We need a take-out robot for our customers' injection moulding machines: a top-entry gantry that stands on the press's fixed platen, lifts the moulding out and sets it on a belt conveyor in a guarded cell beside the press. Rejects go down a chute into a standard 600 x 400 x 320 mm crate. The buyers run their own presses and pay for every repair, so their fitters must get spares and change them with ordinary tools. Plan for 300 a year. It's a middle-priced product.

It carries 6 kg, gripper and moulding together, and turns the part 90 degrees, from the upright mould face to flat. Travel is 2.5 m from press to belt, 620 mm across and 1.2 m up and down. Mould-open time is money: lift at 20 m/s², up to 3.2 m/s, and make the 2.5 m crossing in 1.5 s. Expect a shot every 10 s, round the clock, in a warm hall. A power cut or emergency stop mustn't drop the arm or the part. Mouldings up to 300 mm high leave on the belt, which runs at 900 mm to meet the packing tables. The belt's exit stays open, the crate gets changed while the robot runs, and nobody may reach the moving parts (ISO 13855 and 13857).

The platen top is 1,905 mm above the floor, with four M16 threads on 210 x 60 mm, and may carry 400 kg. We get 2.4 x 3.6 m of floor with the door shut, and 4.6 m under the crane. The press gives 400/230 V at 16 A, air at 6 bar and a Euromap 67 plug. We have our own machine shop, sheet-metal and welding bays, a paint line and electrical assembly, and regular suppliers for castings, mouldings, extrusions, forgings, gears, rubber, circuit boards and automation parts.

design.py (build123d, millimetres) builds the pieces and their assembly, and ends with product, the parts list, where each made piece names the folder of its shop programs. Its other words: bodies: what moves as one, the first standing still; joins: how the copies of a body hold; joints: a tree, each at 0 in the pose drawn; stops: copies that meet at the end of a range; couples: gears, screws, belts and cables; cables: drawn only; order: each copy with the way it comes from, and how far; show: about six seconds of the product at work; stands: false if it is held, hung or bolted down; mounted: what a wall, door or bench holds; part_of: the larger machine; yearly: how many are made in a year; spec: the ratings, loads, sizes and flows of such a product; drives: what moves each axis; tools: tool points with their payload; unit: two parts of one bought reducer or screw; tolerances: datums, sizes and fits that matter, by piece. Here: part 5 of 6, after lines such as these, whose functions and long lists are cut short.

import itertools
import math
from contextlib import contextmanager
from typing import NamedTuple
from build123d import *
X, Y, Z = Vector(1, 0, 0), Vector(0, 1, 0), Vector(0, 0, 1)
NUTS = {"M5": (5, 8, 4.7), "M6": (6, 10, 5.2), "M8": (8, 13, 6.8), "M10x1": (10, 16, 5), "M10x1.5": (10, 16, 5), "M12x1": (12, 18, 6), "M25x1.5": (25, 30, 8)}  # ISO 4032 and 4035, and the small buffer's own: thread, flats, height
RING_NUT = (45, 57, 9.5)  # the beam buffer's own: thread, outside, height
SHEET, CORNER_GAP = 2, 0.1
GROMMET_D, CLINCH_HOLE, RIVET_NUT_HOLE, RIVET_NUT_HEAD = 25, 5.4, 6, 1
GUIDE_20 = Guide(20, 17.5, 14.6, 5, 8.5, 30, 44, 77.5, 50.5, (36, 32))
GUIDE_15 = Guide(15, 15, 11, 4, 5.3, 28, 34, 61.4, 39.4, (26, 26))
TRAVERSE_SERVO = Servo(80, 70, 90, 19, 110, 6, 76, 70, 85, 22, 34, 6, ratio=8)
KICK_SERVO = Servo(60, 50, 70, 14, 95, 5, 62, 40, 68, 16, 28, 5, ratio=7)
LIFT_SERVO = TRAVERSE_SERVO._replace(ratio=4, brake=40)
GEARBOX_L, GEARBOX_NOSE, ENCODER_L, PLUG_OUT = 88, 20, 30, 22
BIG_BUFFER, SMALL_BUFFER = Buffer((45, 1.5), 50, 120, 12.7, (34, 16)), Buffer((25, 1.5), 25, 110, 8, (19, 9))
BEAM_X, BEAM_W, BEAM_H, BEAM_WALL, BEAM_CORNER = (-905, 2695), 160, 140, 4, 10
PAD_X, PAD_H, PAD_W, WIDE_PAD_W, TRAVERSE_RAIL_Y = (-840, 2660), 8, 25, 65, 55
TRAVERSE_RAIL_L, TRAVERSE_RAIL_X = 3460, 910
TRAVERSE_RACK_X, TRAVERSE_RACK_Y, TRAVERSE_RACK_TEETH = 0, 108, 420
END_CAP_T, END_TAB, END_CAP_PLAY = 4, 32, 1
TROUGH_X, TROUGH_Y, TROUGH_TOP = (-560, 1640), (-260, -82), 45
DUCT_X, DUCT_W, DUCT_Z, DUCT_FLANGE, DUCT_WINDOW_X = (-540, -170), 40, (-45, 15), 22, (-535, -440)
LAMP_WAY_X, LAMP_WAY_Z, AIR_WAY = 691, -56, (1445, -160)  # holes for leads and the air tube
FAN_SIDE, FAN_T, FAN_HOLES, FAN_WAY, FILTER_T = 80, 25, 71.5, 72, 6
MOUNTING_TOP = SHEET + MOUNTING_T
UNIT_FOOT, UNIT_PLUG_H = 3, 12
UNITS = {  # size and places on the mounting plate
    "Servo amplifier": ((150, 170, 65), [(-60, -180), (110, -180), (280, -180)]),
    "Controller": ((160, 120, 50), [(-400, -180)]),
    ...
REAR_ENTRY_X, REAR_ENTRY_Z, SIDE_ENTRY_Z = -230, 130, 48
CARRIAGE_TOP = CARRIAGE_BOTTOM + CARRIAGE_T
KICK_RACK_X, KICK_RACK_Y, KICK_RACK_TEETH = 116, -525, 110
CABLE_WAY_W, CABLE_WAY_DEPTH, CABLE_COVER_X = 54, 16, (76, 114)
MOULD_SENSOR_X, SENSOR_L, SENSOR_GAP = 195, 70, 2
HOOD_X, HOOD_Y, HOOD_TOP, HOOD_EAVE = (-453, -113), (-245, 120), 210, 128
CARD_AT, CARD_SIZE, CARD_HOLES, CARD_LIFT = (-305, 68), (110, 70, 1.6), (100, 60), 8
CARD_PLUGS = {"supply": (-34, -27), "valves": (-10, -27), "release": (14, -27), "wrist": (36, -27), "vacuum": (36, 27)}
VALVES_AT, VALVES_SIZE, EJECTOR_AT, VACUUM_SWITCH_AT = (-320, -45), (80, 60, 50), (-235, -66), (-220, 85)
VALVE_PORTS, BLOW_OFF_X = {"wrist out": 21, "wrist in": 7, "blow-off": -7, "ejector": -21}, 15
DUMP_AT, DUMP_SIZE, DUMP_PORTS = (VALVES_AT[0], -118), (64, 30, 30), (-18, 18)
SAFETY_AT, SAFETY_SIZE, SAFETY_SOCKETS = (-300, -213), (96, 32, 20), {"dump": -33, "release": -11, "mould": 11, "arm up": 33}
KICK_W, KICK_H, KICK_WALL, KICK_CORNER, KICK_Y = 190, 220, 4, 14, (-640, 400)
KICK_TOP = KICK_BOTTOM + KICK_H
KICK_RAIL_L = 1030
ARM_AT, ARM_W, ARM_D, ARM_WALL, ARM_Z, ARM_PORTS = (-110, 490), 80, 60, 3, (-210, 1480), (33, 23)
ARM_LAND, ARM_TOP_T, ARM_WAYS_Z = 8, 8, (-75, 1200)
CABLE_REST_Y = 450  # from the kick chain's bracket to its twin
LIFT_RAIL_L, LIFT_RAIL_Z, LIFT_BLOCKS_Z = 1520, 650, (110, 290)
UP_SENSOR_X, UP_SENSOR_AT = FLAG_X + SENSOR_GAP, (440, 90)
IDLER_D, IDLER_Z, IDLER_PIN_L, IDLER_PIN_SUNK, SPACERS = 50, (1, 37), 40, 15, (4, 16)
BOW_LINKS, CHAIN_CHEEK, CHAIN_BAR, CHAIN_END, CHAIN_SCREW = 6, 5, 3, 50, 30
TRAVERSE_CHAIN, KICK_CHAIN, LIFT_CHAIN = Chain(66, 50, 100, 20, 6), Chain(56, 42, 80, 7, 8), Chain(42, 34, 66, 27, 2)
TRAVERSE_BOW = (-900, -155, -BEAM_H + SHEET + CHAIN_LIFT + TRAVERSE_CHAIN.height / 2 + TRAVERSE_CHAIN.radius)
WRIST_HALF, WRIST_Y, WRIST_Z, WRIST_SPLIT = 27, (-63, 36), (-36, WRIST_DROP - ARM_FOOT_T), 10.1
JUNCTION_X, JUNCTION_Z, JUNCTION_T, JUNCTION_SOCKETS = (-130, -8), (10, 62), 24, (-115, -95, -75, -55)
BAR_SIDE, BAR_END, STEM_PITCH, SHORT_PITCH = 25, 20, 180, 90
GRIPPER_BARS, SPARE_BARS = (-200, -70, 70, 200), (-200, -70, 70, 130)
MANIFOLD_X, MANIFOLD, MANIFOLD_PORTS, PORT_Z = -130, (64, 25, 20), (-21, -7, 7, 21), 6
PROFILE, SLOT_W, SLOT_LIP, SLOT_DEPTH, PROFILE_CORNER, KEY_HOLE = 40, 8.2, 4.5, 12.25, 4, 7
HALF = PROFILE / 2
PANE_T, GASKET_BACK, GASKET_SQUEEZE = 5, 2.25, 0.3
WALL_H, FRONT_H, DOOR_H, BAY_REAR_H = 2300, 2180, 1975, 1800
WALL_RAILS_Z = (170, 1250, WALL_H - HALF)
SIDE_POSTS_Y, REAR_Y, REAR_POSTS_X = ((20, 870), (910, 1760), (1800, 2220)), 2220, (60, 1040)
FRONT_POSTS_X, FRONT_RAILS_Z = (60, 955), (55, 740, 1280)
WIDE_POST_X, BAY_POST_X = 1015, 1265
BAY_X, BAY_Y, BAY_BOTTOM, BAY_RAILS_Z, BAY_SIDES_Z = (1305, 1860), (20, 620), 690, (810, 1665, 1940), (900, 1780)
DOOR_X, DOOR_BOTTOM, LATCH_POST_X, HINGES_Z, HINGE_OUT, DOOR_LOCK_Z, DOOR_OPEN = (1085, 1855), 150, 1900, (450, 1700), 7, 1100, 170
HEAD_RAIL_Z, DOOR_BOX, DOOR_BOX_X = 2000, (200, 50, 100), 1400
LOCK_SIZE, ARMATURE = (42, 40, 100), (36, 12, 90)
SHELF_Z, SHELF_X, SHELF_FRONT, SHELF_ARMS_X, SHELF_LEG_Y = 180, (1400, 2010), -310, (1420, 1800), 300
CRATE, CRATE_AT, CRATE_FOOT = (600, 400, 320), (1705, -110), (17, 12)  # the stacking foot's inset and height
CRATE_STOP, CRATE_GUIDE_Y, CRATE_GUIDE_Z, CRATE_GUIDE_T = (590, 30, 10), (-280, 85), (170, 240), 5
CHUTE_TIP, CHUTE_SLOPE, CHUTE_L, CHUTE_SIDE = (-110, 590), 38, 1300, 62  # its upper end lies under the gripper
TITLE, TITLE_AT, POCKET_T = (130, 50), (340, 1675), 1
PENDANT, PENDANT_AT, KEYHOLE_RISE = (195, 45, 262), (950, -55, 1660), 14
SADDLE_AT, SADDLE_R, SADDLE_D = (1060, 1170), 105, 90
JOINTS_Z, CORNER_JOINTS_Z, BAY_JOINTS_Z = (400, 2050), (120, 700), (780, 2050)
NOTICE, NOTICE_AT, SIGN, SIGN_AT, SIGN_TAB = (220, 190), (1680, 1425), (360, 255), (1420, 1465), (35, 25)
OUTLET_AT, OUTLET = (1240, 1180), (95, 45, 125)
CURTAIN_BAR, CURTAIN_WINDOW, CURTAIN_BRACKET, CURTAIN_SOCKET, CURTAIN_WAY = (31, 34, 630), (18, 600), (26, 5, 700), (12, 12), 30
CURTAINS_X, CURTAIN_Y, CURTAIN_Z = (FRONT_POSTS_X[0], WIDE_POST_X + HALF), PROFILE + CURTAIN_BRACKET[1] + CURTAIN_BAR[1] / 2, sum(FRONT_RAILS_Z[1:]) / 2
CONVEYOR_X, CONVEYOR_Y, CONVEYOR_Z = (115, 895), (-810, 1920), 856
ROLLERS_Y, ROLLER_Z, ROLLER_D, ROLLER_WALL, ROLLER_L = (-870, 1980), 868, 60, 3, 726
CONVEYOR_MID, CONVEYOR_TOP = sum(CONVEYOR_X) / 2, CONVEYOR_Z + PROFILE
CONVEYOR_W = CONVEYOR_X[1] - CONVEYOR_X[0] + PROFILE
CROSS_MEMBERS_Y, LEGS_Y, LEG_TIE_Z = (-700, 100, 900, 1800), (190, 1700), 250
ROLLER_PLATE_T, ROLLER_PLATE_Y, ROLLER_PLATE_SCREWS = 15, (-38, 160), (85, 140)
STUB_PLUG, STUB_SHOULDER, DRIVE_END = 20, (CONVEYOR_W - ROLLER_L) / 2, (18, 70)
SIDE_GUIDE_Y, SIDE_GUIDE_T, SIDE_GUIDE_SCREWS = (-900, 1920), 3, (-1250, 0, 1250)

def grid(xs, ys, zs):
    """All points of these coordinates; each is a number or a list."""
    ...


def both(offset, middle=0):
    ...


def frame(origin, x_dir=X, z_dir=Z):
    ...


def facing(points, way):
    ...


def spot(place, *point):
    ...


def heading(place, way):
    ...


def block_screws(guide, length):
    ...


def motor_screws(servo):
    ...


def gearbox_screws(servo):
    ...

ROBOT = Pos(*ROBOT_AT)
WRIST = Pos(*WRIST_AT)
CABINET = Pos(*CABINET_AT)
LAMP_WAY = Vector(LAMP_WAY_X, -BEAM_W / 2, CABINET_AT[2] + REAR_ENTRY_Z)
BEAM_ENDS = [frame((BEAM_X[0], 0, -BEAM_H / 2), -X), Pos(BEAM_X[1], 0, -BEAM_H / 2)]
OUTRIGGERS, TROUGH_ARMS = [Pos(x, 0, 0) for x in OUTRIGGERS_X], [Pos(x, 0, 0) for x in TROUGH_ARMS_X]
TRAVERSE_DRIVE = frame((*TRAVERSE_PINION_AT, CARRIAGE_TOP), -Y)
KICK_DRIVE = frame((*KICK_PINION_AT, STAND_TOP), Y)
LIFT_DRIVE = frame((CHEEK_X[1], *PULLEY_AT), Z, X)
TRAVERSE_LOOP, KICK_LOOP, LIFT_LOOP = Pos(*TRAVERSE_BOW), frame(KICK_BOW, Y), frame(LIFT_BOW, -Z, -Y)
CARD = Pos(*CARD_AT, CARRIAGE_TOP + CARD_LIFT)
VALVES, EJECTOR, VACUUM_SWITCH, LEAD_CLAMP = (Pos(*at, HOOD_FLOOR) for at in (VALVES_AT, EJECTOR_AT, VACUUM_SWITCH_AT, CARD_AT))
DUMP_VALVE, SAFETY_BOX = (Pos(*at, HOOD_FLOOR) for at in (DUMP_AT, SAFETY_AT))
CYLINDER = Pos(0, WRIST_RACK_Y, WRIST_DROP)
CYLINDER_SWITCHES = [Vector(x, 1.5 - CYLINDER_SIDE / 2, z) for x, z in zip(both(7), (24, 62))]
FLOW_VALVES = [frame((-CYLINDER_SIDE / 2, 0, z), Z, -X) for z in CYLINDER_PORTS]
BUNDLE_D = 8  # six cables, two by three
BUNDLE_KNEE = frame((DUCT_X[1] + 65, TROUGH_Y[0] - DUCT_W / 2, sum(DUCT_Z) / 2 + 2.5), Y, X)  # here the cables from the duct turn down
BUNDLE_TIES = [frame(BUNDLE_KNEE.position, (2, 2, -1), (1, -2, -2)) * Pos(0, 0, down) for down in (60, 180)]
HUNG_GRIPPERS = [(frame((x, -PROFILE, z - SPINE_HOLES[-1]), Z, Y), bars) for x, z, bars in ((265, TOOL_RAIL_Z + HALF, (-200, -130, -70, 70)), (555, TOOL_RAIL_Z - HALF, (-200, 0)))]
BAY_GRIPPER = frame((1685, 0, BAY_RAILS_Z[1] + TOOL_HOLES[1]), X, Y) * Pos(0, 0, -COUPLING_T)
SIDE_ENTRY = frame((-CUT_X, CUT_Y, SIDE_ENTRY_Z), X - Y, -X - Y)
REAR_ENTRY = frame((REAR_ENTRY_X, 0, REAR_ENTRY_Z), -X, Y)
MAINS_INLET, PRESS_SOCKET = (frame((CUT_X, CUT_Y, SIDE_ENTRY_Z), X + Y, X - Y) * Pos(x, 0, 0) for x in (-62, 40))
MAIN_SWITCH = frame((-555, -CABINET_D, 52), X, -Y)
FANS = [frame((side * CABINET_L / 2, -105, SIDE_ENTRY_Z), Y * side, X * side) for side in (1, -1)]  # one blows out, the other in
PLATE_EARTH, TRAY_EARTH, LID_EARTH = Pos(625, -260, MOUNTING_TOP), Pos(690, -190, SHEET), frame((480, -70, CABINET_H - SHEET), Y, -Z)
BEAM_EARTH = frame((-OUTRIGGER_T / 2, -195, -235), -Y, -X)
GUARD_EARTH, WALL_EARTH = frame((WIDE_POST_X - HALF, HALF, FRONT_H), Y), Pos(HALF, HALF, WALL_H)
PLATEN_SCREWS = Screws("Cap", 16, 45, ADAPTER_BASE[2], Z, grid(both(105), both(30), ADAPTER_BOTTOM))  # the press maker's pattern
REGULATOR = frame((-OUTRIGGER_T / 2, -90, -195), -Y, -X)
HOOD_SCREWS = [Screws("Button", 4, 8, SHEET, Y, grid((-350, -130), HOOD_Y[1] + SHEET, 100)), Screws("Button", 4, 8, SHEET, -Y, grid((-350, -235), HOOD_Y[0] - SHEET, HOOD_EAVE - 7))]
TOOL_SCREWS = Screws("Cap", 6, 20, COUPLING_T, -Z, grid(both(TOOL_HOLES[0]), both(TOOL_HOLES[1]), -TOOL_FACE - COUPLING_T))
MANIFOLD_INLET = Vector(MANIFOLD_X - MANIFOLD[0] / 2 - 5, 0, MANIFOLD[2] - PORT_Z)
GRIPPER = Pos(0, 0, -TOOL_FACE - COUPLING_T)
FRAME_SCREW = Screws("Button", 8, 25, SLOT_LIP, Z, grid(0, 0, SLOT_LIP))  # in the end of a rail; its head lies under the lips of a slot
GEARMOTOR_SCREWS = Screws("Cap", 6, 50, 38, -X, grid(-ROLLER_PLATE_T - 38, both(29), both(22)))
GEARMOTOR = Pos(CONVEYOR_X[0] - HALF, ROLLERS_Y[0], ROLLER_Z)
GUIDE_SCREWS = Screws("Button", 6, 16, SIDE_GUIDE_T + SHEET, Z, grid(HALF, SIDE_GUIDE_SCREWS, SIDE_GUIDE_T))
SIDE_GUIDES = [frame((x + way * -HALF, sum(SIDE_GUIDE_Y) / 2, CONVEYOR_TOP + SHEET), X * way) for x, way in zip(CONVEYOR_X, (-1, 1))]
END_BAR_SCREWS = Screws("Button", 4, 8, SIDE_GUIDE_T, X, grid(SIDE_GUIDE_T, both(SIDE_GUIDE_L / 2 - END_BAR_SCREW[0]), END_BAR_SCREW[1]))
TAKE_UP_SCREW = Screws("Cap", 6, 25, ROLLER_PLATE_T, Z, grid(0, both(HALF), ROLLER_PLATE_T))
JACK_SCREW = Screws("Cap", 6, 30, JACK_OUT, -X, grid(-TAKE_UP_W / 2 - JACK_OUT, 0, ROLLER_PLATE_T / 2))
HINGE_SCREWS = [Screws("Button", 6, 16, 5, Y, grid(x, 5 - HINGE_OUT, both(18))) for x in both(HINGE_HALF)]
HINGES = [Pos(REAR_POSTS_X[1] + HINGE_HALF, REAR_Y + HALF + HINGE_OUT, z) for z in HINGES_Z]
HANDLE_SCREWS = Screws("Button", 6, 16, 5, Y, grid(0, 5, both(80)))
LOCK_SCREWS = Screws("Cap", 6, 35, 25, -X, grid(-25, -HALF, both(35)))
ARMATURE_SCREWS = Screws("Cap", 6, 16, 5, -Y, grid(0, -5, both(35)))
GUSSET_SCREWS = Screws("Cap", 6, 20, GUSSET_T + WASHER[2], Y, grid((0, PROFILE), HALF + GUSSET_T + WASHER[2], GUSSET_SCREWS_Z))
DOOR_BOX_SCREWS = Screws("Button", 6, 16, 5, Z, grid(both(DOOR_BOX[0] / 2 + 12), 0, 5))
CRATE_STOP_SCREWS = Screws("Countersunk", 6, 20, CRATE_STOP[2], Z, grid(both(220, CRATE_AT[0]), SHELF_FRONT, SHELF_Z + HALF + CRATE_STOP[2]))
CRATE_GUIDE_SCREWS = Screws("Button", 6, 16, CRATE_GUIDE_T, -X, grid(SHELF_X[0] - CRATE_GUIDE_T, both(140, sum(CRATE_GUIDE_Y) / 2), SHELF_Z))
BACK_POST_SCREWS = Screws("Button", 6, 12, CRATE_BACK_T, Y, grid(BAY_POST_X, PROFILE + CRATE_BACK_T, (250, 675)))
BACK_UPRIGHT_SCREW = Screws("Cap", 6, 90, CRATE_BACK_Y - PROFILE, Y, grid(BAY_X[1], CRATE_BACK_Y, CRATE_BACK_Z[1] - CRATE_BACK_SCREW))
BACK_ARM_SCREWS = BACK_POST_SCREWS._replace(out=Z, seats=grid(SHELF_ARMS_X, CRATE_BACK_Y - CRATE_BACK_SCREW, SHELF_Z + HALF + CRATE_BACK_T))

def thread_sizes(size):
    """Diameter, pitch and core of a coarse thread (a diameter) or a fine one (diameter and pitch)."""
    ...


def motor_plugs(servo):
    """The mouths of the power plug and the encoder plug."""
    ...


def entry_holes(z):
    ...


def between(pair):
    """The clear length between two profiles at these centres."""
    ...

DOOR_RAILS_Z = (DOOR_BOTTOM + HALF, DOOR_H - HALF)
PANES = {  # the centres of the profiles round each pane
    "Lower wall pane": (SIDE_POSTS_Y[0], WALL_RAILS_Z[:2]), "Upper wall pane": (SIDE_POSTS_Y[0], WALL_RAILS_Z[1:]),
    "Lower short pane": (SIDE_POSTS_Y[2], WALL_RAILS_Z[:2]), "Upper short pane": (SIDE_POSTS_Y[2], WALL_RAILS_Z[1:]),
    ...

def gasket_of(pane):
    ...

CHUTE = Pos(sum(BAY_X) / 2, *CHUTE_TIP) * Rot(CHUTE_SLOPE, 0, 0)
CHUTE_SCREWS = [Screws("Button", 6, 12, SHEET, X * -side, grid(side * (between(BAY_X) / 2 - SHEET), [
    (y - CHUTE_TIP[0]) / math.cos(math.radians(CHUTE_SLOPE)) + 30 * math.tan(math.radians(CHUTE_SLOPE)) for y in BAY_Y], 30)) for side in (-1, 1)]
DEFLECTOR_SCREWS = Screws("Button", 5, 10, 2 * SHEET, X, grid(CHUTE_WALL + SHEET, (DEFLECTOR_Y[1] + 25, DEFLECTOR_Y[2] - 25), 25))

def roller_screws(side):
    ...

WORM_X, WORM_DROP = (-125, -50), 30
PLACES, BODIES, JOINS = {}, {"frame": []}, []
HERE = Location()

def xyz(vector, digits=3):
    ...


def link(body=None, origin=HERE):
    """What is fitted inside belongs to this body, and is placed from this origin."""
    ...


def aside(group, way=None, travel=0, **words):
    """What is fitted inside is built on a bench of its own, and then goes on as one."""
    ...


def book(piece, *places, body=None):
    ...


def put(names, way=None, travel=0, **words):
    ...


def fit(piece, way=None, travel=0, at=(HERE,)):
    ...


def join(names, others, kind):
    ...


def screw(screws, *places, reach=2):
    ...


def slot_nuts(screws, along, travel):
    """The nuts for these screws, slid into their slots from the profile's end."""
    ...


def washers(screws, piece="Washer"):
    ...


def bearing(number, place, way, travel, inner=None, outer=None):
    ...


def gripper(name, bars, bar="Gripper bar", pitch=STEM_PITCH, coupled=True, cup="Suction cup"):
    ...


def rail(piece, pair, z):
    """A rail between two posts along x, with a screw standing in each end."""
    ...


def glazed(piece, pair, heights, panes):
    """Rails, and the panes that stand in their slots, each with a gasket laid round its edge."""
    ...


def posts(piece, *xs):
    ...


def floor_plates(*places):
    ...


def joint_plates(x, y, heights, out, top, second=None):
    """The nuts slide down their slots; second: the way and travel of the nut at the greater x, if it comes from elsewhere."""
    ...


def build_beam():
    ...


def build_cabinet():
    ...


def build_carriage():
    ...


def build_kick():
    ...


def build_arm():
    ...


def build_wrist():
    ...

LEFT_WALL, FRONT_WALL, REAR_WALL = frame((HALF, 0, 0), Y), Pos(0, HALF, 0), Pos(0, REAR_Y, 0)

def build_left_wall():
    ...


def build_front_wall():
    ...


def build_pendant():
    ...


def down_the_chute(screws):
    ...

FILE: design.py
def build_bay():
    sides = [frame((x, 0, 0), Y) for x in BAY_X]
    arms_y = (SHELF_FRONT, BAY_Y[1])
    hangers = TOOL_SCREWS.within(GRIPPER).on(BAY_GRIPPER)
    hangers = hangers._replace(seats=[p for p in hangers.seats if p.Z < BAY_GRIPPER.position.Z])
    slot_nuts(BACK_POST_SCREWS, Z, FRONT_H)
    with aside("bay", X, 60):
        with link(origin=FRONT_WALL):
            glazed("Bay rail", BAY_X, BAY_RAILS_Z, ("Lower bay pane", "Upper bay pane", "Top bay pane"))
            slot_nuts(hangers.within(FRONT_WALL), X, between(BAY_X))
            posts("Bay upright", *BAY_X)
        for place, pane in zip(sides, ("Bay side panel", "Bay side pane")):
            with link(origin=place), aside(pane.lower(), Z, FRONT_H - BAY_BOTTOM):
                glazed("Bay side rail", BAY_Y, BAY_SIDES_Z, [pane])
        with aside("shelf", -Z, BAY_REAR_H):
            with link(origin=Pos(0, BAY_Y[1], 0)):
                rail("Shelf back", BAY_X, SHELF_Z)
            for k, x in enumerate(SHELF_ARMS_X):
                with aside(f"shelf arm {k + 1}", X, between(BAY_X)):
                    fit("Shelf leg", at=[Pos(x, SHELF_LEG_Y, 0)])
                    floor_plates(Pos(x, SHELF_LEG_Y, 0))
                    screw(FRAME_SCREW, Pos(x, SHELF_LEG_Y, SHELF_Z - HALF))
                    fit("Shelf arm", -Y, between(arms_y), [frame((x, sum(arms_y) / 2, SHELF_Z), Z, Y)])
                    screw(FRAME_SCREW, *[frame((x, y - way * HALF, SHELF_Z), X, Y * way) for y, way in zip(arms_y, (-1, 1))])
            slot_nuts(BACK_ARM_SCREWS, -Y, between(arms_y))
            slot_nuts(CRATE_GUIDE_SCREWS, -Y, CRATE[1])
            fit("Crate guide", -X, 10)
            screw(CRATE_GUIDE_SCREWS)
            front = fit("Shelf front", X, CRATE[0], [frame((0, SHELF_FRONT, SHELF_Z), Y, X)])
            slot_nuts(CRATE_STOP_SCREWS, X, CRATE[0])
            fit("Crate stop", Z, 10)
            screw(CRATE_STOP_SCREWS)
            for x, way in zip(SHELF_X, (-X, X)):
                join(fit("Profile cap", way, 15, [frame((x, SHELF_FRONT, SHELF_Z), Y, way)]), front, "press")
            with link(origin=Pos(0, BAY_Y[1], 0)):
                posts("Bay rear post", *BAY_X)
                floor_plates(*[Pos(x, 0, 0) for x in BAY_X])
        for screws in (s.on(CHUTE) for s in CHUTE_SCREWS):
            for p, way, travel in zip(screws.seats, (-Z, Z), (60, BAY_REAR_H - BAY_BOTTOM)):
                slot_nuts(screws._replace(seats=[p]), way, travel)
        with link(origin=CHUTE):
            fit("Chute", Y, CHUTE_L)
            for s in CHUTE_SCREWS:
                down_the_chute(s)
            put(book("Chute deflector", HERE), path=[xyz(X * 20), xyz(heading(CHUTE, Y) * CHUTE_L)])
            down_the_chute(DEFLECTOR_SCREWS)
            fit("Nut M5", -X, 12, facing(DEFLECTOR_SCREWS.mouths, -X))
    joint_plates(BAY_POST_X + HALF, 0, BAY_JOINTS_Z[:1], -Y, FRONT_H, second=(-Z, BAY_JOINTS_Z[0] - BAY_BOTTOM + 20))
    joint_plates(BAY_POST_X + HALF, PROFILE, BAY_JOINTS_Z[1:], Y, FRONT_H)
    slot_nuts(BACK_UPRIGHT_SCREW, -Z, 60)
    put(book("Crate back", HERE), path=[xyz(Y * 200), xyz(Z * 45), xyz(X * 700)])
    screw(BACK_POST_SCREWS)
    screw(BACK_ARM_SCREWS)
    fit("Back spacer", X, PROFILE, facing(BACK_UPRIGHT_SCREW.mouths, Y))
    screw(BACK_UPRIGHT_SCREW)
    crate = put(book("Crate", Pos(*CRATE_AT, SHELF_Z + HALF)), path=[xyz(Z * (CRATE_STOP[2] + 5)), xyz(Y * -450)])
    join(crate, ["Shelf arm-1", "Shelf arm-2"], "rests")
    join(fit("Notice pocket", -Y, 30, [frame((NOTICE_AT[0], HALF - PANE_T / 2, NOTICE_AT[1]), X, -Y)]), ["Lower bay pane-1"], "glue")
    with link(origin=BAY_GRIPPER):
        gripper("spare gripper 3", SPARE_BARS)
    screw(hangers)


def build_roller(body, y, way):
    """A roller between its two plates; way is +1 if the frame lies toward +y."""
    driven = way > 0
    with link(origin=frame((CONVEYOR_MID, y, ROLLER_Z), X * way)):
        with aside(body, -Y, 200):
            tube = put(book("Roller tube", frame((0, 0, 0), Z, X), body=body))
            ends = {side: frame((side * ROLLER_L / 2, 0, 0), Z, X * side) for side in (-1, 1)}
            stubs = {side: put(book("Drive stub" if driven and side < 0 else "Roller stub", end, body=body), X * side, STUB_PLUG + 5) for side, end in ends.items()}
            for side, piece in ((-1, "Left roller plate"), (1, "Right roller plate")):
                end, stub, face, motor = ends[side], stubs[side], Pos(side * CONVEYOR_W / 2, 0, 0), driven and side < 0
                inner, outer = bearing(6004, end * Pos(0, 0, STUB_SHOULDER), X * side, 90, inner=body)
                plate = fit(piece, X * side, 90, [face])
                if motor:
                    put(book("Key", end, body=body), Z, 10)
                else:
                    join(fit("Bearing cap", X * side, 10, [end * Pos(0, 0, STUB_SHOULDER + ROLLER_PLATE_T)]), plate, "press")
                join(stub, tube, "weld")
                join(inner, stub, "press")
                join(outer, plate, "press")
        for side in (-1, 1):
            screw(roller_screws(side), Pos(side * CONVEYOR_W / 2, 0, 0))

def build_conveyor():
    length = CONVEYOR_Y[1] - CONVEYOR_Y[0]
    blocks = [frame((x + side * HALF, ROLLERS_Y[1] - ROLLER_PLATE_Y[1] - JACK_SCREW.length - JACK_SCREW.seats[0].X, CONVEYOR_Z), Y, X * side) for x, side in zip(CONVEYOR_X, (-1, 1))]
    with aside("conveyor", path=[xyz(Z * 15), xyz(Y * 3300)]):
        fit("Conveyor side", at=[frame((CONVEYOR_X[0], 0, CONVEYOR_Z), Z, Y)])
        for k, y in enumerate(CROSS_MEMBERS_Y):
            with link(origin=Pos(0, y, 0)), aside(f"cross member {k + 1}", Y, CONVEYOR_Y[1] - y + PROFILE):
                rail("Conveyor cross", CONVEYOR_X, CONVEYOR_Z + HALF)
        fit("Conveyor side", Y, length, [frame((CONVEYOR_X[1], 0, CONVEYOR_Z), Z, Y)])
        for k, y in enumerate(LEGS_Y):
            with link(origin=Pos(0, y, 0)), aside(f"trestle {k + 1}", Y, CONVEYOR_Y[1] - y + PROFILE):
                rail("Conveyor cross", CONVEYOR_X, LEG_TIE_Z)
                posts("Conveyor leg", *CONVEYOR_X)
                screw(FRAME_SCREW.on(*[Pos(x, 0, CONVEYOR_Z - PROFILE) for x in CONVEYOR_X]))
                floor_plates(*[frame((x, 0, 0), Y * side) for x, side in zip(CONVEYOR_X, (-1, 1))])
        slot_nuts(GUIDE_SCREWS.on(*SIDE_GUIDES), Y, length)
        fit("Slider bed", Z, 10)
        fit("Side guide", Z, 10, SIDE_GUIDES)
        screw(GUIDE_SCREWS.on(*SIDE_GUIDES))
        for place in blocks:
            with link(origin=place):
                slot_nuts(TAKE_UP_SCREW, X, 150)
                fit("Take-up block", Z, 10)
                screw(TAKE_UP_SCREW)
        for (y, way), side in itertools.product(zip(ROLLERS_Y, (1, -1)), (-1, 1)):
            slot_nuts(roller_screws(side).on(frame((CONVEYOR_MID + way * side * CONVEYOR_W / 2, y, ROLLER_Z), X * way)), Y * -way, 100)
        build_roller("tail roller", ROLLERS_Y[1], -1)
        jacks = JACK_SCREW.on(*blocks)
        fit("Nut M6", jacks.out, 12, facing(jacks.mouths, jacks.out))
        screw(jacks)
    build_roller("drive roller", ROLLERS_Y[0], 1)
    put(book("Gearmotor", GEARMOTOR) + book("Worm wheel", GEARMOTOR, body="drive roller"), -X, 90)
    screw(GEARMOTOR_SCREWS, GEARMOTOR)
    put(book("Conveyor belt", Pos(CONVEYOR_MID, sum(ROLLERS_Y) / 2, ROLLER_Z)), in_place="threaded")  # drawn in as an open band, and spliced on the frame
    fit("End bar", -Y, 45, [Pos(CONVEYOR_MID, SIDE_GUIDE_Y[0], CONVEYOR_TOP + SHEET)])
    for screws in (END_BAR_SCREWS.on(place) for place in SIDE_GUIDES):
        screw(screws._replace(seats=[p for p in screws.seats if p.Y < 0]))


def build_door():
    handle, armature = (Pos(DOOR_X[1], y, DOOR_LOCK_Z) for y in (REAR_Y + HALF, REAR_Y - HALF))
    with link(origin=REAR_WALL):
        glazed("Door rail", DOOR_X, DOOR_RAILS_Z, ["Door pane"])
        posts("Door stile", *DOOR_X)
    slot_nuts(HINGE_SCREWS[1].on(*HINGES), Z, DOOR_H)
    for place in HINGES:
        put(book("Hinge post leaf", place, body="frame") + book("Hinge door leaf", place), Y, 10)
    screw(HINGE_SCREWS[1].on(*HINGES))
    for piece, place, screws in (("Door handle", handle, HANDLE_SCREWS), ("Door armature", armature, ARMATURE_SCREWS)):
        with link(origin=place):
            slot_nuts(screws, Z, DOOR_H)
            fit(piece, screws.out, 10)
            screw(screws)
    with link(origin=frame((SIGN_AT[0], REAR_Y - PANE_T / 2, SIGN_AT[1]), X, -Y)):
        sign = fit("Sign pocket", Z, 30)
        join(sign, ["Door pane-1"], "glue")
        corners = grid(*[both((side - tab) / 2) for side, tab in zip(SIGN, SIGN_TAB)], POCKET_T)
        join(fit("Sign tab", Z, 30, [Pos(p) for p in corners]), sign, "glue")


def build_rear_wall():
    latch, head_l = frame((LATCH_POST_X, REAR_Y, 0), -Y), LATCH_POST_X - REAR_POSTS_X[1]
    with aside("rear wall", Y, 150):
        with link(origin=REAR_WALL):
            glazed("Rear rail", REAR_POSTS_X, WALL_RAILS_Z, ("Lower rear pane", "Upper rear pane"))
            posts("Wall post", *REAR_POSTS_X)
            floor_plates(Pos(REAR_POSTS_X[1], 0, 0))
        with aside("latch post", Y, 150):
            with link(origin=latch):
                fit("Latch post", at=[Pos(HALF, 0, 0)])
                floor_plates(HERE)
                slot_nuts(GUSSET_SCREWS, Z, HEAD_RAIL_Z)
                fit("Latch gusset", Y, 10)
                washers(GUSSET_SCREWS)
                screw(GUSSET_SCREWS)
                screw(FRAME_SCREW, Pos(0, 0, HEAD_RAIL_Z - HALF))
            with link(origin=Pos(LATCH_POST_X - HALF, REAR_Y - HALF, DOOR_LOCK_Z)):
                slot_nuts(LOCK_SCREWS, Z, HEAD_RAIL_Z - DOOR_LOCK_Z + 60)
                fit("Door lock", -X, 10)
                screw(LOCK_SCREWS)
            fit("Head rail", -X, PROFILE + 5, [frame((0, REAR_Y, HEAD_RAIL_Z), Y, X)])
        slot_nuts(HINGE_SCREWS[0].on(*HINGES), Z, WALL_H)
        for side in (-1, 1):
            joint_plates(REAR_POSTS_X[1] + HALF, REAR_Y + side * HALF, [HEAD_RAIL_Z], Y * side, WALL_H, second=(X, head_l))
        with link(origin=Pos(DOOR_BOX_X, REAR_Y, HEAD_RAIL_Z + HALF)):
            slot_nuts(DOOR_BOX_SCREWS, X, head_l)
            fit("Door box", Z, 10)
            screw(DOOR_BOX_SCREWS)
    joint_plates(PROFILE, REAR_Y + HALF, JOINTS_Z, Y, WALL_H)
    with link("door"), aside("door", Y, 150):
        build_door()
    screw(HINGE_SCREWS[0].on(*HINGES))


build_left_wall()
build_front_wall()
build_bay()
build_pendant()
build_conveyor()
build_rear_wall()
with link(origin=ROBOT):
    build_beam()
    with link(origin=CABINET):
        build_cabinet()
    put(book("Cable tie", *BUNDLE_TIES), in_place="tied")
    with link("carriage"):
        build_carriage()
    with link("kick"):
        build_kick()
    with link("arm"):
        build_arm()
    with link("arm", WRIST):
        build_wrist()
    with link("carriage"):
        fit("Hood", -X, HOOD_X[1] - HOOD_X[0])
        for hood_screws in HOOD_SCREWS:
            screw(hood_screws)


# ================================================================ cables and tubes
CABLES = []
BLACK, GREY, BLUE, YELLOW, GREEN_YELLOW = "black rubber", "#b9bbbd plastic", "#2f4f80 plastic", "#d8c832 plastic", "#9bc22a plastic"
IN_CABINET = ROBOT * CABINET


def on(body, place, *points):
    return [(body, spot(place, p)) for p in points]


def cable(d, finish, *legs, bend=5):
    """Straight runs between the corners of these legs, each rounded over bend diameters. Ties at the chains' combs and along the posts are left off"""
    corners, through = [corner for leg in legs for corner in leg], []
    for k, ((first, a), (second, b)) in enumerate(zip(corners, corners[1:])):
        way, inner = (b - a).normalized(), (k > 0, k < len(corners) - 2)
        cut = min(bend * d, 0.9 * (b - a).length / max(sum(inner), 1))
        through += [[first, xyz(a + way * cut * inner[0]), xyz(way)], [second, xyz(b - way * cut * inner[1]), xyz(way)]]
    CABLES.append({"d": d, "finish": finish, "through": through})


def terminal(unit, side, x, level, copy=0):
    """From a unit's plug terminal up to the level at which its wire runs."""
    (_, length, height), points = UNITS[unit]
    at = Vector(*points[copy], MOUNTING_TOP) + Vector(x, side * (length / 2 - 7), height + UNIT_PLUG_H)
    return on("frame", IN_CABINET, at, (at.X, at.Y, level))


def behind(place, x, depth, level):
    """From a part in the cabinet's wall inward, and up."""
    inside = spot(place, x, 0, -depth - 28)
    return on("frame", IN_CABINET, spot(place, x, 0, -depth), inside, (inside.X, inside.Y, level))


def side_entry(k, level, shift=0):
    """shift: from the hole's middle, where two leads share a twin grommet."""
    x = entry_holes(0)[k].X + shift
    return behind(SIDE_ENTRY, x, 25, level)[:0:-1] + on("frame", IN_CABINET * SIDE_ENTRY, (x, 0, 45))


def rear_entry(k, out):
    return on("frame", IN_CABINET * REAR_ENTRY, entry_holes(-55)[k], entry_holes(out)[k])


def card_plug(name, level):
    at = spot(CARD, *CARD_PLUGS[name], CARD_SIZE[2])
    return on("carriage", ROBOT, at, (at.X, at.Y, level))


def safety_socket(name, level):
    at = spot(SAFETY_BOX, SAFETY_SOCKETS[name], 0, SAFETY_SIZE[2] + 10)
    return on("carriage", ROBOT, at, (at.X, at.Y, level))


def chain_lane(chain, loop, fixed, moving, lane):
    r, turns = chain.radius, [math.pi * k / BOW_LINKS for k in range(BOW_LINKS + 1)]
    return on(fixed, ROBOT * loop, (chain.fixed * chain.pitch + CHAIN_END + 30, lane, -r)) + on(
        moving, ROBOT * loop, *[(-r * math.sin(a), lane, -r * math.cos(a)) for a in turns], (chain.moving * chain.pitch + CHAIN_END + 30, lane, r))


def traverse_lane(k):
    return chain_lane(TRAVERSE_CHAIN, TRAVERSE_LOOP, "frame", "carriage", 10 * (k - 4))


def kick_lane(k):
    lane = chain_lane(KICK_CHAIN, KICK_LOOP, "carriage", "kick", 9 * (k - 3))
    return lane + [("kick", lane[-1][1] + Y * (CABLE_REST_Y + 10))]


def arm_lane(k):
    """From the kick beam's tip up the lift chain, and down inside the arm."""
    lane = chain_lane(LIFT_CHAIN, LIFT_LOOP, "kick", "arm", 10 * (1.5 - k))
    x, y, _ = lane[0][1] - ROBOT.position
    across_arm, rise = ARM_AT[1] + 7 * (k % 2 - 0.5), 7 * (0.5 - k // 2)
    low, high = ARM_WAYS_Z[0] - rise, ARM_WAYS_Z[1] + rise
    return on("kick", ROBOT, (x, KICK_Y[1], 130), (x, y, 130)) + lane[1:] + on(
        "arm", ROBOT, (x, across_arm, high), (ARM_AT[0] + rise, across_arm, high), (ARM_AT[0] + rise, across_arm, low), (-185 - 14 * k, across_arm, low))


def duct_lane(k, level):
    """Out of the cabinet's cut corner, down in a bight, up through two ties and the duct, and by its window into the trough."""
    u, v = BUNDLE_D * (0.5 - k % 2), BUNDLE_D * (1 - k // 2)
    _, y, z = spot(BUNDLE_KNEE, u, v, 0)
    x, lane = DUCT_WINDOW_X[1] - 30 - 10 * k, TROUGH_Y[0] + 17 + 8.5 * (k % 4)
    return (side_entry(k, level) + on("frame", ROBOT, (85 + 4 * k, -545 - 9 * k, -225 - 16 * k)) + on("frame", ROBOT * BUNDLE_TIES[1], (u, v, 45 + 15 * k), (u, v, -60))
            + on("frame", ROBOT * BUNDLE_KNEE, (u, v, (u + v) / 2)) + on("frame", ROBOT, (x, y, z), (x, lane, z), (x, lane, TRAVERSE_BOW[2] - TRAVERSE_CHAIN.radius)))


def trough_lane(k, level):
    """On along the trough, and back into the fixed end of the traverse chain."""
    duct, chain = duct_lane(k, level), traverse_lane(3 - k)
    start, end = duct[-1][1], chain[0][1]
    return duct + on("frame", HERE, *[(end.X + 60 - 9 * k, y, end.Z) for y in (start.Y, end.Y)]) + chain


def under_kick_beam(y, x):
    floor = CARRIAGE_TOP - CABLE_WAY_DEPTH + 6
    return on("carriage", ROBOT, (-200, y, 150), (-125, y, 84), (-75, y, floor), (x, y, floor))


def earth_lead(place):
    """From a ring terminal's barrel outward, and off its face."""
    return on("frame", place, (0, 18, 2.6), (0, 40, 2.6), (0, 55, 20))


def to_outrigger(k, side):
    """From the rear entry along the trough's floor, and down beside the air tube."""
    entry, (x, y) = rear_entry(k, 50 - 5 * side), AIR_WAY
    start = entry[-1][1] - ROBOT.position
    return entry + on("frame", ROBOT, (start.X + 20, start.Y, 8 - BEAM_H), (x - 90, start.Y, 8 - BEAM_H), (x + 4 * side, y - 5.5, 35 - BEAM_H), (x + 4 * side, y - 5.5, -28 - BEAM_H))


def wire_earth():
    for start, end in ((behind(MAINS_INLET, 8, 16, 28), earth_lead(IN_CABINET * PLATE_EARTH)), (behind(MAINS_INLET, 14, 16, 90), terminal("Earth block", -1, 0, 90)),
                       (terminal("Earth block", -1, 15, 85), earth_lead(IN_CABINET * TRAY_EARTH)),
                       (terminal("Earth block", 1, 15, 85) + on("frame", IN_CABINET, (720, -60, 90), (720, -60, 140)), earth_lead(IN_CABINET * LID_EARTH)),  # with slack to lift the lid
                       (terminal("Earth block", 1, -15, REAR_ENTRY_Z) + to_outrigger(2, 1), earth_lead(ROBOT * OUTRIGGERS[1] * BEAM_EARTH)[:2]),
                       (terminal("Earth block", -1, -15, 160) + side_entry(7, 160, 3.5), earth_lead(GUARD_EARTH)[:2] + on("frame", HERE, (885, -120, FRONT_H + 15)))):
        cable(4, GREEN_YELLOW, start, end[::-1], bend=3.5)
    beam = earth_lead(ROBOT * OUTRIGGERS[0] * BEAM_EARTH)
    _, y, z = beam[-1][1]
    cable(4, GREEN_YELLOW, beam, on("frame", HERE, (100, y, z), (75, y - 100, WALL_H + 15)), earth_lead(WALL_EARTH)[1::-1], bend=3.5)


def wire_cabinet():
    amplifier = "Servo amplifier"
    for d, finish, start, end in (
            (7, BLACK, behind(MAINS_INLET, -6, 16, 112), behind(MAIN_SWITCH, 6, 40, 112)), (7, BLACK, behind(MAIN_SWITCH, -6, 40, 122), terminal("Breaker", -1, 0, 122)),
            (7, BLACK, terminal("Breaker", 1, 0, 135), terminal("Mains filter", 1, 0, 135)), (7, BLACK, terminal("Mains filter", -1, 12, 135), terminal("Contactor", -1, 8, 135)),
            (7, BLACK, terminal("Contactor", 1, 0, 158), terminal("Contactor", 1, 0, 158, 1)), (5, BLACK, terminal("Mains filter", -1, -12, 104), terminal("Power supply", -1, 35, 104)),
            (5, GREY, terminal("Power supply", -1, -20, 100), terminal("Controller", -1, 65, 100)), (5, GREY, terminal("Power supply", 1, -30, 118), terminal("Safety relay", 1, 12, 118)),
            *[(5, GREY, terminal("Power supply", 1, x, 112), on("frame", IN_CABINET * place, (0, FAN_SIDE / 2, -15), (0, FAN_SIDE / 2 + 24, -15))) for x, place in zip((30, -40), FANS)],
            (4, GREY, terminal("Safety relay", 1, 0, 146), terminal("Contactor", -1, -10, 146)), (4, GREY, terminal("Safety relay", 1, -12, 120), terminal("Contactor", 1, 14, 120, 1)),
            (5, GREY, terminal("Safety relay", -1, 0, 110), terminal("Controller", -1, -60, 110)),
            (7, GREY, terminal("Controller", -1, 45, 142), behind(PRESS_SOCKET, 0, 16, 142)), (5, BLACK, terminal(amplifier, 1, 40, 110, 1), terminal("Braking resistor", -1, 40, 110)),
            (7, BLACK, terminal("Contactor", -1, 6, 150, 1), terminal(amplifier, -1, 40, 150)),  # three phases and earth, looped on from amplifier to amplifier
            *[(7, BLACK, terminal(amplifier, -1, 55, 150, k), terminal(amplifier, -1, 40, 150, k + 1)) for k in range(2)],
            *[(5, GREY, terminal("Controller", -1, 10 * k, 132), terminal(amplifier, -1, -40, 132, k)) for k in range(3)],
            (5, GREY, terminal("Safety relay", -1, 16, 157), behind(PRESS_SOCKET, 22, 16, 157)),
            (6, BLACK, terminal("Contactor", -1, -12, 140, 1), terminal("Motor starter", 1, 4, 140)), (4, GREY, terminal("Controller", 1, 20, 110), terminal("Motor starter", 1, -4, 110)),
            (5, GREY, terminal("Power supply", 1, 10, 108), terminal(amplifier, 1, -30, 108)), (5, GREY, terminal("Safety relay", 1, 6, 140), terminal(amplifier, 1, -15, 140)),
            *[(d, finish, terminal(amplifier, 1, x + 10, level, k), terminal(amplifier, 1, x, level, k + 1)) for k in range(2) for d, finish, x, level in ((6, BLACK, 55, 120), (5, GREY, 0, 106))]):
        cable(d, finish, start, end[::-1], bend=3.5)


def wire_robot():
    for k, (servo, drive, body) in enumerate(((TRAVERSE_SERVO, TRAVERSE_DRIVE, "carriage"), (KICK_SERVO, KICK_DRIVE, "carriage"), (LIFT_SERVO, LIFT_DRIVE, "kick"))):
        lane = traverse_lane(4 + k)
        power = terminal("Servo amplifier", 1, -50, REAR_ENTRY_Z, k) + rear_entry(7 - k, lane[0][1].Y - IN_CABINET.position.Y) + lane
        encoder = terminal("Servo amplifier", -1, -62, 118 + 9 * k, k) + trough_lane(k, 118 + 9 * k)
        for n, (d, finish, start, plug) in enumerate(zip((9, 8), (BLACK, GREY), (power, encoder), (spot(drive, p) for p in motor_plugs(servo)))):
            if body == "kick":
                rest = kick_lane(n) + on(body, ROBOT, (-110, 395 + 10 * n, KICK_TOP + 40), (plug.X, 395 + 10 * n, KICK_TOP + 40), (plug.X, plug.Y, KICK_TOP + 40), plug)
            else:
                y = math.copysign(19 - 11 * n, plug.Y)
                rest = under_kick_beam(y, 165) + on(body, ROBOT, (165, y, 150), (plug.X, y / 2, plug.Z), plug)
            cable(d, finish, start, rest, bend=3.5 + 2 * n)
    cable(8, GREY, terminal("Controller", -1, -20, 108), trough_lane(3, 108), card_plug("supply", 135)[::-1])
    for k, end in zip((1, 0), BEAM_ENDS):
        cable(5, GREY, terminal("Controller", 1, 60 - 12 * k, REAR_ENTRY_Z), rear_entry(k, 60),
              on("frame", ROBOT, *[LAMP_WAY + Vector(3 - 6 * k, y, 0) for y in (-50, BEAM_W / 2)]), on("frame", ROBOT * end, (-100, 0, LAMP_WAY_Z), (-END_CAP_T - 2, 0, LAMP_WAY_Z)))
    cable(4, BLACK, terminal("Controller", 1, 35, REAR_ENTRY_Z), to_outrigger(3, -1), on("frame", ROBOT * OUTRIGGERS[1] * REGULATOR, (55, 0, 56), (20, 0, 56)), bend=3.5)
    lane, end = traverse_lane(7), Vector(0, SAFETY_SIZE[1] / 2, SAFETY_SIZE[2] / 2)
    cable(7, YELLOW, terminal("Safety relay", 1, -6, REAR_ENTRY_Z), rear_entry(4, lane[0][1].Y - IN_CABINET.position.Y), lane,
          on("carriage", ROBOT * SAFETY_BOX, end + Vector(-55, 45, 40), end + Y * 45, end), bend=3.5)
    cable(4, BLACK, safety_socket("dump", 125), on("carriage", ROBOT * DUMP_VALVE, (0, 0, 60), (0, 0, DUMP_SIZE[2])))
    cable(4, BLACK, safety_socket("release", 170), card_plug("release", 170)[::-1])
    sensor_top = PAD_H + SENSOR_GAP + SENSOR_L
    cable(4, BLACK, safety_socket("mould", 165), under_kick_beam(0, 150), on("carriage", ROBOT, (150, 0, 110), (MOULD_SENSOR_X, 0, 110), (MOULD_SENSOR_X, 0, sensor_top)))
    cable(4, BLACK, safety_socket("arm up", 135), on("carriage", ROBOT, (-215, -120, 115)), kick_lane(2), on("kick", ROBOT, (-120, UP_SENSOR_AT[0], 350), (30, UP_SENSOR_AT[0], 350), (30, *UP_SENSOR_AT), (UP_SENSOR_X + SENSOR_L, *UP_SENSOR_AT)))
    cable(5, BLACK, card_plug("valves", 140), on("carriage", ROBOT * VALVES, (0, 19, 75), (0, 19, VALVES_SIZE[2])))
    cable(4, BLACK, card_plug("vacuum", 120), on("carriage", ROBOT * VACUUM_SWITCH, (-6, 0, 55), (-6, 0, 32)))
    sockets = [on("arm", ROBOT * WRIST, p + Z * 95, p) for p in grid(JUNCTION_SOCKETS, WRIST_Y[0] - JUNCTION_T / 2, JUNCTION_Z[1] + 10)]
    cable(5, BLACK, card_plug("wrist", 125), kick_lane(5), arm_lane(2), sockets[0])
    for p, socket in zip(CYLINDER_SWITCHES, sockets[:1:-1]):
        cable(3, BLACK, on("arm", ROBOT * WRIST * CYLINDER, p - Y * 7, p - Y * 25), socket)


def pipe_gripper(body, place, bars, finish):
    for side, (k, (port, bar)) in itertools.product((-1, 1), enumerate(zip(MANIFOLD_PORTS, bars))):
        x, y, fitting = MANIFOLD_X + port, side * (86 - 7 * k), Vector(bar, side * STEM_PITCH / 2, 2 - BAR_SIDE)
        past_wrist = [(bar - 45, y, 18)] * (bar > 0)  # these stay in their lanes beside the coupling plate
        cable(6, finish, on(body, place, (x, side * (MANIFOLD[1] / 2 + 5), PORT_Z), (x, y, PORT_Z), *past_wrist, (fitting.X, fitting.Y, 20), fitting), bend=4)


def pipe_robot():
    length = VALVES_SIZE[0] / 2 + 1.5
    outlet = spot(OUTRIGGERS[1] * REGULATOR, 34, 0, 25)
    cable(8, BLUE, on("frame", ROBOT, outlet, (*AIR_WAY, outlet.Z), (*AIR_WAY, -95), (AIR_WAY[0] - 200, -115, -95)), traverse_lane(8),
          on("carriage", ROBOT * VALVES, (-length - 32, -19, 60), (-length - 32, -19, 15), (-length, -19, 15)), bend=3)
    for k, (valve, port) in enumerate(zip(FLOW_VALVES[::-1], VALVE_PORTS.values())):
        cable(6, BLUE, on("carriage", ROBOT * VALVES, (length, port, 15), (length + 115 - 9 * k, port, 15)), kick_lane(3 + k), arm_lane(k),
              on("arm", ROBOT * WRIST * CYLINDER * valve, (45, 0, 55), (45, 0, 11), (20, 0, 11)), bend=3.5)
    for x in DUMP_PORTS:
        cable(6, BLUE, on("carriage", ROBOT * VALVES, (x, -VALVES_SIZE[1] / 2 - 1.5, 15)), on("carriage", ROBOT * DUMP_VALVE, (x, DUMP_SIZE[1] / 2 + 1.5, 15)))
    cable(6, BLUE, on("carriage", ROBOT * VALVES, (length, VALVE_PORTS["ejector"], 15)), on("carriage", ROBOT * EJECTOR, (-26, 0, 15)))
    cable(4, BLUE, on("carriage", ROBOT * VALVES, *[(length + x, VALVE_PORTS["blow-off"], z) for x, z in ((0, 15), (22, 15), (22, 62))]),
          on("carriage", ROBOT * EJECTOR, (BLOW_OFF_X, 0, 62), (BLOW_OFF_X, 0, 32)), bend=4)
    cable(4, BLACK, on("carriage", ROBOT * EJECTOR, (0, 0, 32), (0, 0, 50)), on("carriage", ROBOT * VACUUM_SWITCH, (6, 0, 50), (6, 0, 32)))
    cable(6, BLACK, on("carriage", ROBOT * EJECTOR, (26, 0, 15), (48, 0, 15)), kick_lane(6), arm_lane(3), on("arm", ROBOT * WRIST, (-215, 0, 120), (-215, 0, 0)),
          on("tool", ROBOT * WRIST * GRIPPER, MANIFOLD_INLET - X * 45, MANIFOLD_INLET), bend=3.5)
    pipe_gripper("tool", ROBOT * WRIST * GRIPPER, GRIPPER_BARS, BLACK)

def wire_cell():
    box = spot(GEARMOTOR, sum(WORM_X) / 2, 170, 45)
    cable(8, GREY, terminal("Motor starter", -1, 0, 140), duct_lane(4, 140), on("frame", HERE, (56, 297, 2350), (52, 290, 2280), (52, 52, 2280), (52, 52, 1480), (48, 100, 1380)),
          on("frame", HERE, (48, 140, 850), (85, 95, 850), (85, -100, 850), (60, -450, 800), box + Y * 90, box))
    (sender, _), (receiver, trunk) = (grid(x, CURTAIN_Y, both(CURTAIN_BAR[2] / 2 + CURTAIN_SOCKET[1], CURTAIN_Z)) for x in CURTAINS_X)
    wall, low, high = PROFILE + 4, sender.Z - 50, FRONT_H + 18
    cable(5, BLACK, on("frame", HERE, sender, sender - Z * 50, (sender.X + 70, wall, low), (sender.X + 70, wall, FRONT_RAILS_Z[1]),
                       (receiver.X - 70, wall, FRONT_RAILS_Z[1]), (receiver.X - 70, wall, low), receiver - Z * 50, receiver))
    cable(6, GREY, terminal("Safety relay", -1, -16, 135), side_entry(7, 135, -2.5),
          on("frame", HERE, (830, -95, high), (trunk.X, -60, high), (trunk.X, wall, high), (trunk.X, wall, trunk.Z + 160), trunk + Z * 70, trunk), bend=4)
    lock, inside = Vector(LATCH_POST_X - HALF - 8, REAR_Y - HALF - ARMATURE[1] - LOCK_SIZE[1] / 2, DOOR_LOCK_Z + LOCK_SIZE[2] / 2), REAR_Y - HALF - 12
    left, right = grid(both(DOOR_BOX[0] / 2, DOOR_BOX_X), REAR_Y, HEAD_RAIL_Z + HALF + DOOR_BOX[2] / 2)
    cable(8, GREY, terminal("Safety relay", -1, -10, 125), duct_lane(5, 125),
          on("frame", HERE, (48, 305, 2350), (48, 310, 2280), (48, inside, 2280), (REAR_POSTS_X[1], inside, 2280), (REAR_POSTS_X[1], inside, left.Z), left - X * 90, left))
    cable(6, GREY, on("frame", HERE, right, right + X * 60, (lock.X - 100, lock.Y, HEAD_RAIL_Z + PROFILE), (lock.X, lock.Y, HEAD_RAIL_Z + PROFILE), lock))
    top = Vector(OUTLET_AT[0], -OUTLET[1] / 2, OUTLET_AT[1] + OUTLET[2] / 2)
    cable(9, GREY, terminal("Safety relay", -1, 10, 150), side_entry(6, 150),
          on("frame", HERE, (825, -75, 2150), (915, -10, 2000), (885, -10, 1560), (905, -8, 1310), (top.X, top.Y, 1310), top), bend=7)
    x, z = SADDLE_AT
    coil = [(x + u, -14 - 10 * k - n, z + v) for k in range(7) for n, (u, v) in enumerate((
        (-50, 121), (50, 121), (121, 50), (125 - 9 * (k % 3), -110), (55, -255 + 13 * (k % 4)), (-80, -240 + 11 * (k % 3)), (-195 + 12 * (k % 4), -110), (-150, 45)))]
    outlet = Vector(PENDANT_AT) + Vector(-25, -PENDANT[1] / 2, -PENDANT[2] / 2 - 25)
    socket = top - Z * OUTLET[2]
    cable(9, BLACK, on("frame", HERE, socket, socket - Z * 110, *coil[4:], (outlet.X + 30, -100, 1330), outlet - Z * 40, outlet), bend=7)
    pipe_gripper("frame", BAY_GRIPPER, SPARE_BARS, YELLOW)
    inlet = spot(BAY_GRIPPER, MANIFOLD_INLET)
    for k, finish in enumerate(("#c8281e plastic", YELLOW, GREY)):  # the spare grippers' loose leads
        cable(6, finish, on("frame", HERE, inlet, inlet - X * 50, (1380, -25 - 8 * k, 1715), (1200 - 30 * k, -30 - 8 * k, 1660), (1160 - 25 * k, -40 - 8 * k, 1500), (1290 - 90 * k, -50 - 8 * k, 1310 + 50 * k)), bend=15)
    place, bars = HUNG_GRIPPERS[0]
    for k, bar in enumerate(bars[:0:-1]):
        fitting = spot(place, bar, -STEM_PITCH / 2, 2 - BAR_SIDE)
        cable(6, "#3f9a6a plastic", on("frame", HERE, fitting, fitting + Y * 20, fitting + Y * 55, (120, -25 - 8 * k, 470 - 25 * k), (10, -70 - 8 * k, 470 - 20 * k), (-70 + 35 * k, -110, 400 - 35 * k)), bend=10)
    place, bars = HUNG_GRIPPERS[1]
    for k, p in enumerate(grid(bars, both(SHORT_PITCH / 2), 2 - BAR_SIDE)):
        fitting = spot(place, p)
        x = fitting.X + 5 * k
        cable(6, BLACK, on("frame", HERE, fitting, fitting + Y * 52, (x, -11, 420), (x, -55, 490), (x + 15, -85, 640)))


wire_earth()
wire_cabinet()
wire_robot()
pipe_robot()
wire_cell()


# ================================================================ the parts list
def made(material, finish, *names, folder=None):
    return {name: {"folder": folder or name.lower().replace(" ", "_").replace("-", "_"), "material": material, "finish": finish} for name in names}


def bought(what, finish, material, grams, threads=None):
    return {"bought": what, "finish": finish, "material": material, "grams": grams, **({"threads": threads} if threads else {})}


def thread(size, start, end, male=False):
    d, pitch, _ = thread_sizes(size)
    return [{"male": male, "d": d, "pitch": pitch, "from": xyz(start), "to": xyz(end)}]


def tapped(screws, depth):
    return [t for p in screws.mouths for t in thread(screws.d, p, p - screws.out * depth)]


def stud(d, length):
    return thread(d, (0, 0, 0), (0, 0, -length), male=True)


def servo_pieces(axis, servo, motor, grams):
    gearbox, end = f"planetary gearbox, size {servo.flange}, {servo.ratio}:1, with lip seal", 1 - GEARBOX_NOSE - servo.hub
    parts = [("gearbox", gearbox, "dark grey paint", tapped(gearbox_screws(servo), 14) + tapped(motor_screws(servo), 14)),
             ("planet carrier", gearbox, "steel", thread(6, (0, 0, end), (0, 0, end + 19))), ("sun wheel", gearbox, "steel", None),
             ("motor", motor, "black paint", None), ("stator", motor, "copper", None), ("rotor", motor, "steel", None),
             ("encoder", motor, "black plastic", None), ("brake", motor, "black paint", None)]
    return {f"{axis} {part}": bought(what, finish, "steel", mass, threads) for (part, what, finish, threads), mass in zip(parts, grams)}


STEEL, ALLOY, EXTRUDED, ALLOY_SHEET = "mild steel S235", "aluminium 6061-T6", "aluminium 6063-T6", "aluminium 5052-H32"
WHITE, DARK, RED = "#e4e3dc paint", "#2b2c2e paint", "#c8283c plastic"
CYLINDER_NAME = "compact air cylinder ISO 21287, 63 x 40, 10 bar, with two 24 V reed switches"
GEARMOTOR_NAME = "worm gear motor 400 V 0.18 kW, 40:1, hollow shaft 18"
PENDANT_NAME = "teach pendant 24 V with 10 inch touch screen, enabling switch and emergency stop"
CURTAIN_NAME = "safety light curtain 24 V, type 4, field 600, resolution 14, 10 ms, with blanking and exit muting"
HINGE_NAME = "zinc hinge for slot 8 profile"
BELT_NAME = "open timing belt HTD 5M, 32 wide, steel cords, one length of 1820"
BEARINGS = {  # as ordered, and the grams of the inner and the outer ring
    6001: ("sealed ball bearing 6001-2RS C3, 12 x 28 x 8, greased for life", (6, 16)),
    6004: ("sealed ball bearing 6004-2RS, 20 x 42 x 12, greased for life", (20, 49)),
}
STANDARDS = {"Cap": "ISO4762", "Button": "ISO7380", "Countersunk": "ISO10642"}
UNIT_RATINGS = {
    "Servo amplifier": ("three-phase servo amplifier 400 V, 3 A, 9 A peak, with safe torque off, safe position limits and brake output", 1500),
    "Controller": ("motion controller 24 V 12 W with CAN and drive bus", 700),
    "Power supply": ("enclosed power supply 230 V to 24 V 150 W", 480),
    "Safety relay": ("configurable safety relay 24 V, eight two-channel inputs, with instant and delayed contacts and a safe link to the drive bus", 300),
    "Mains filter": ("three-phase and neutral mains filter 400 V 16 A", 700),
    "Contactor": ("contactor 400 V 18 A, coil 24 V", 350),
    "Breaker": ("three-pole circuit breaker 400 V 16 A", 350),
    "Braking resistor": ("braking resistor 150 ohm 200 W with thermal cut-out", 650),
    "Motor starter": ("starter 400 V with overload trip set to 0.6 A, input 24 V", 220),
    "Earth block": ("earth terminal block, six ways", 110),
}
PIECES = {
    **made(STEEL, DARK, "Adapter base", "Adapter cheek", "Adapter web", "Adapter top", "Cabinet bearer"),
    **made(STEEL, WHITE, "Foot sole", "Foot web", "Foot rib", "Foot top", "Main beam", "Beam seat", "Outrigger", "Trough arm", "Rail pad", "Rack pad", "Mould cam", "Lug pad", "Buffer lug"),
    **made(STEEL, "zinc steel", "Floor plate", "Roller tube", "Roller stub", "Drive stub", "End washer", "Wide washer", "Short spacer", "Long spacer", "Hook", "Arm flag", "Latch gusset"),
    **made("steel C45", "blackened steel", "Traverse pinion", "Kick pinion", "Wrist pinion", "Wrist rack"),
    **made("steel DC01", WHITE, "End cap"),
    **made("phosphor bronze", "bronze", "Slide strip"),
    **made("steel DC01", DARK, "Hood tray", "Kick chain bracket", "Lift chain bracket"),
    **made(ALLOY_SHEET, WHITE, "Chain trough", "Cable duct", "Cabinet lid", "Hood"),
    **made(ALLOY_SHEET, DARK, "Cabinet tray", "Pendant holder"),
    **made(ALLOY_SHEET, "aluminium", "Mounting plate", "Cable cover", "Chain stay", "Arm top", "Belt clamp", "Joint plate", "Tool board", "Chute", "Chute deflector", "Crate guide",
           "Slider bed", "End bar"),
    **made("acetal (POM)", "black plastic", "Crate stop"),
    **made(ALLOY, "aluminium", "Carriage plate", "Kick stop", "Motor stand", "Head plate", "Lift cheek", "Idler", "Belt anchor", "Arm foot", "Wrist housing",
           "Wrist cover", "Swing arm", "Tool plate", "Coupling plate", "Cup stem", "Left roller plate", "Take-up block"),
    **made(ALLOY, DARK, "Tail plate", "Right roller plate"),
    **made(EXTRUDED, WHITE, "Kick beam"),
    **made(EXTRUDED, "aluminium", "Arm", "Gripper spine", "Gripper bar", "Short bar", "Corner post", "Wall post", "Wall rail", "Short rail", "Rear rail", "Front rail", "Upper upright", "Lower upright",
           "Front post", "Wide post", "Bay post", "Tie rail", "Bay upright", "Bay rear post", "Bay rail", "Bay side rail", "Shelf back", "Shelf arm", "Shelf front", "Shelf leg",
           "Latch post", "Head rail", "Door stile", "Door rail", "Tool rail", "Board rail", "Conveyor side", "Conveyor cross", "Conveyor leg", "Side guide"),
    **made("PC", "clear", *PANES),
    **made("PC", "#3c3e42 plastic", "Bay side panel", folder="bay_side_pane"),
    **made("ABS", RED, "Red cap"),
    **made("FR4", "green plastic", "Control card"),
    **made(STEEL, "blackened steel", "Traverse striker", "Kick striker"),
    **made(ALLOY, "aluminium", "Lift striker"),
    **made(ALLOY, "aluminium", "Lift stop", folder="kick_stop"),
    **made(ALLOY_SHEET, "aluminium", "Crate back"),
    **made(EXTRUDED, "aluminium", "Back spacer"),
    **{name: {"bought": f"{STANDARDS[name.split()[0]]} {name.split()[-1]}"} for name in PLACES if name.split()[0] in STANDARDS},
    **{name: {"bought": f"ISO2338 {name.split()[-1]}"} for name in PLACES if name.startswith("Dowel")},
    **{f"{side} ring {number}": bought(what, "steel", "steel", grams) for number, (what, rings) in BEARINGS.items() for side, grams in zip(("Inner", "Outer"), rings)},
    PLATEN_SCREWS.name: {"bought": f"ISO4762 M16x{PLATEN_SCREWS.length}", "hosted": True},
    **{f"Nut {size}": {"bought": f"{'ISO4035' if 'x' in size else 'ISO4032'} {size}"} for size in NUTS},
    "Nut M25x1.5": bought("hexagon lock nut M25 x 1.5, 30 across flats", "blackened steel", "steel", 20, thread(SMALL_BUFFER.thread, (0, 0, 0), Z * NUTS["M25x1.5"][2])),
    "Ring nut": bought("slotted round lock nut M45 x 1.5", "blackened steel", "steel", 70, thread(BIG_BUFFER.thread, (0, 0, 0), Z * RING_NUT[2])),
    "Washer": {"bought": "ISO7089 M6"},
    "Idler washer": {"bought": "ISO7089 M10"},
    "Earth stud": {"bought": "STUD M5x10"},
    "Rivet nut": bought("steel rivet nut M4 with a flat head, as set in 2 mm sheet", "zinc steel", "steel", 1.4, thread(4, (0, 0, -3.5), (0, 0, -8))),
    "Spring pin": bought("slotted spring pin ISO 8752 5 x 40, heavy duty", "blackened steel", "spring steel", 4),
    "Clinch nut": {"bought": "CLINCH M4"},
    "Standoff": {"bought": "STANDOFF M3x8"},
    "Slot nut": bought("slot nut, slot 8, M6, with teeth that cut through anodising", "zinc steel", "steel", 14, thread(6, (0, 0, 1.2), (0, 0, -6.4))),
    "Shoulder screw": bought("shoulder screw ISO 7379, 12 x 55, M10", "blackened steel", "steel", 72, thread(10, (0, 0, -IDLER_PIN_SUNK), (0, 0, -IDLER_PIN_SUNK - 16), male=True)),
    **{f"Grommet {GROMMET_D}x{wall}": bought(f"push-in rubber grommet, hole 25, bore 19, wall {wall}", "black rubber", "rubber", 3) for wall in (SHEET, ARM_WALL, BEAM_WALL)},
    **{gasket_of(pane): bought("glazing gasket for a 5 mm pane in slot 8, cut to length", GREY, "rubber EPDM", round(0.13 * sum(map(between, pairs)))) for pane, pairs in PANES.items()},
    "Key": bought("parallel key DIN 6885 A 6 x 6 x 32", "steel", "steel", 9),
    "Beam buffer": bought("self-compensating hydraulic shock absorber M45 x 1.5, stroke 50, 680 J, to 5 m/s", "blackened steel", "steel", 1240,
                          thread(BIG_BUFFER.thread, *grid(0, 0, BIG_BUFFER.thread_ends), male=True)),
    "Small buffer": bought("self-compensating hydraulic shock absorber M25 x 1.5, stroke 25, 136 J, to 5 m/s", "blackened steel", "steel", 330,
                           thread(SMALL_BUFFER.thread, *grid(0, 0, SMALL_BUFFER.thread_ends), male=True)),
    "Traverse rail": bought(f"profile rail, size 20, {TRAVERSE_RAIL_L} long", "steel", "steel", 7650),
    "Kick rail": bought(f"profile rail, size 15, {KICK_RAIL_L} long", "steel", "steel", 1490),
    "Lift rail": bought(f"profile rail, size 20, {LIFT_RAIL_L} long", "steel", "steel", 3360),
    "Runner block 20": bought("ball runner block, size 20", "steel", "steel", 300, tapped(block_screws(GUIDE_20, 20), 6.5)),
    "Runner block 15": bought("ball runner block, size 15", "steel", "steel", 180, tapped(block_screws(GUIDE_15, 20), 5.5)),
    "Traverse rack": bought(f"hardened gear rack, module 2, {TRAVERSE_RACK_TEETH} teeth", "blackened steel", "steel", 10600),
    "Kick rack": bought(f"hardened gear rack, module 2, {KICK_RACK_TEETH} teeth", "blackened steel", "steel", 2750),
    **servo_pieces("Traverse", TRAVERSE_SERVO, "servo motor 400 V 750 W, 2.4 N m, 3000 rpm, 6000 at most, with safety-rated absolute encoder", (1300, 650, 200, 600, 1300, 800, 150)),
    **servo_pieces("Kick", KICK_SERVO, "servo motor 400 V 400 W, 1.3 N m, 3000 rpm, 6000 at most, with safety-rated absolute encoder", (650, 320, 130, 300, 600, 380, 90)),
    **servo_pieces("Lift", LIFT_SERVO, "servo motor 400 V 750 W, 2.4 N m, 3000 rpm, 6000 at most, with safety-rated absolute encoder and 24 V brake of 4.5 N m", (1300, 620, 240, 600, 1300, 950, 150, 650)),
    "Lift pulley": bought("timing pulley HTD 5M, 32 teeth, bore 22 with keyway", "steel", "steel", 430),
    "Lift belt": bought(BELT_NAME, "black rubber", "rubber", 200),
    "Belt loop": bought(BELT_NAME, "black rubber", "rubber", 20),
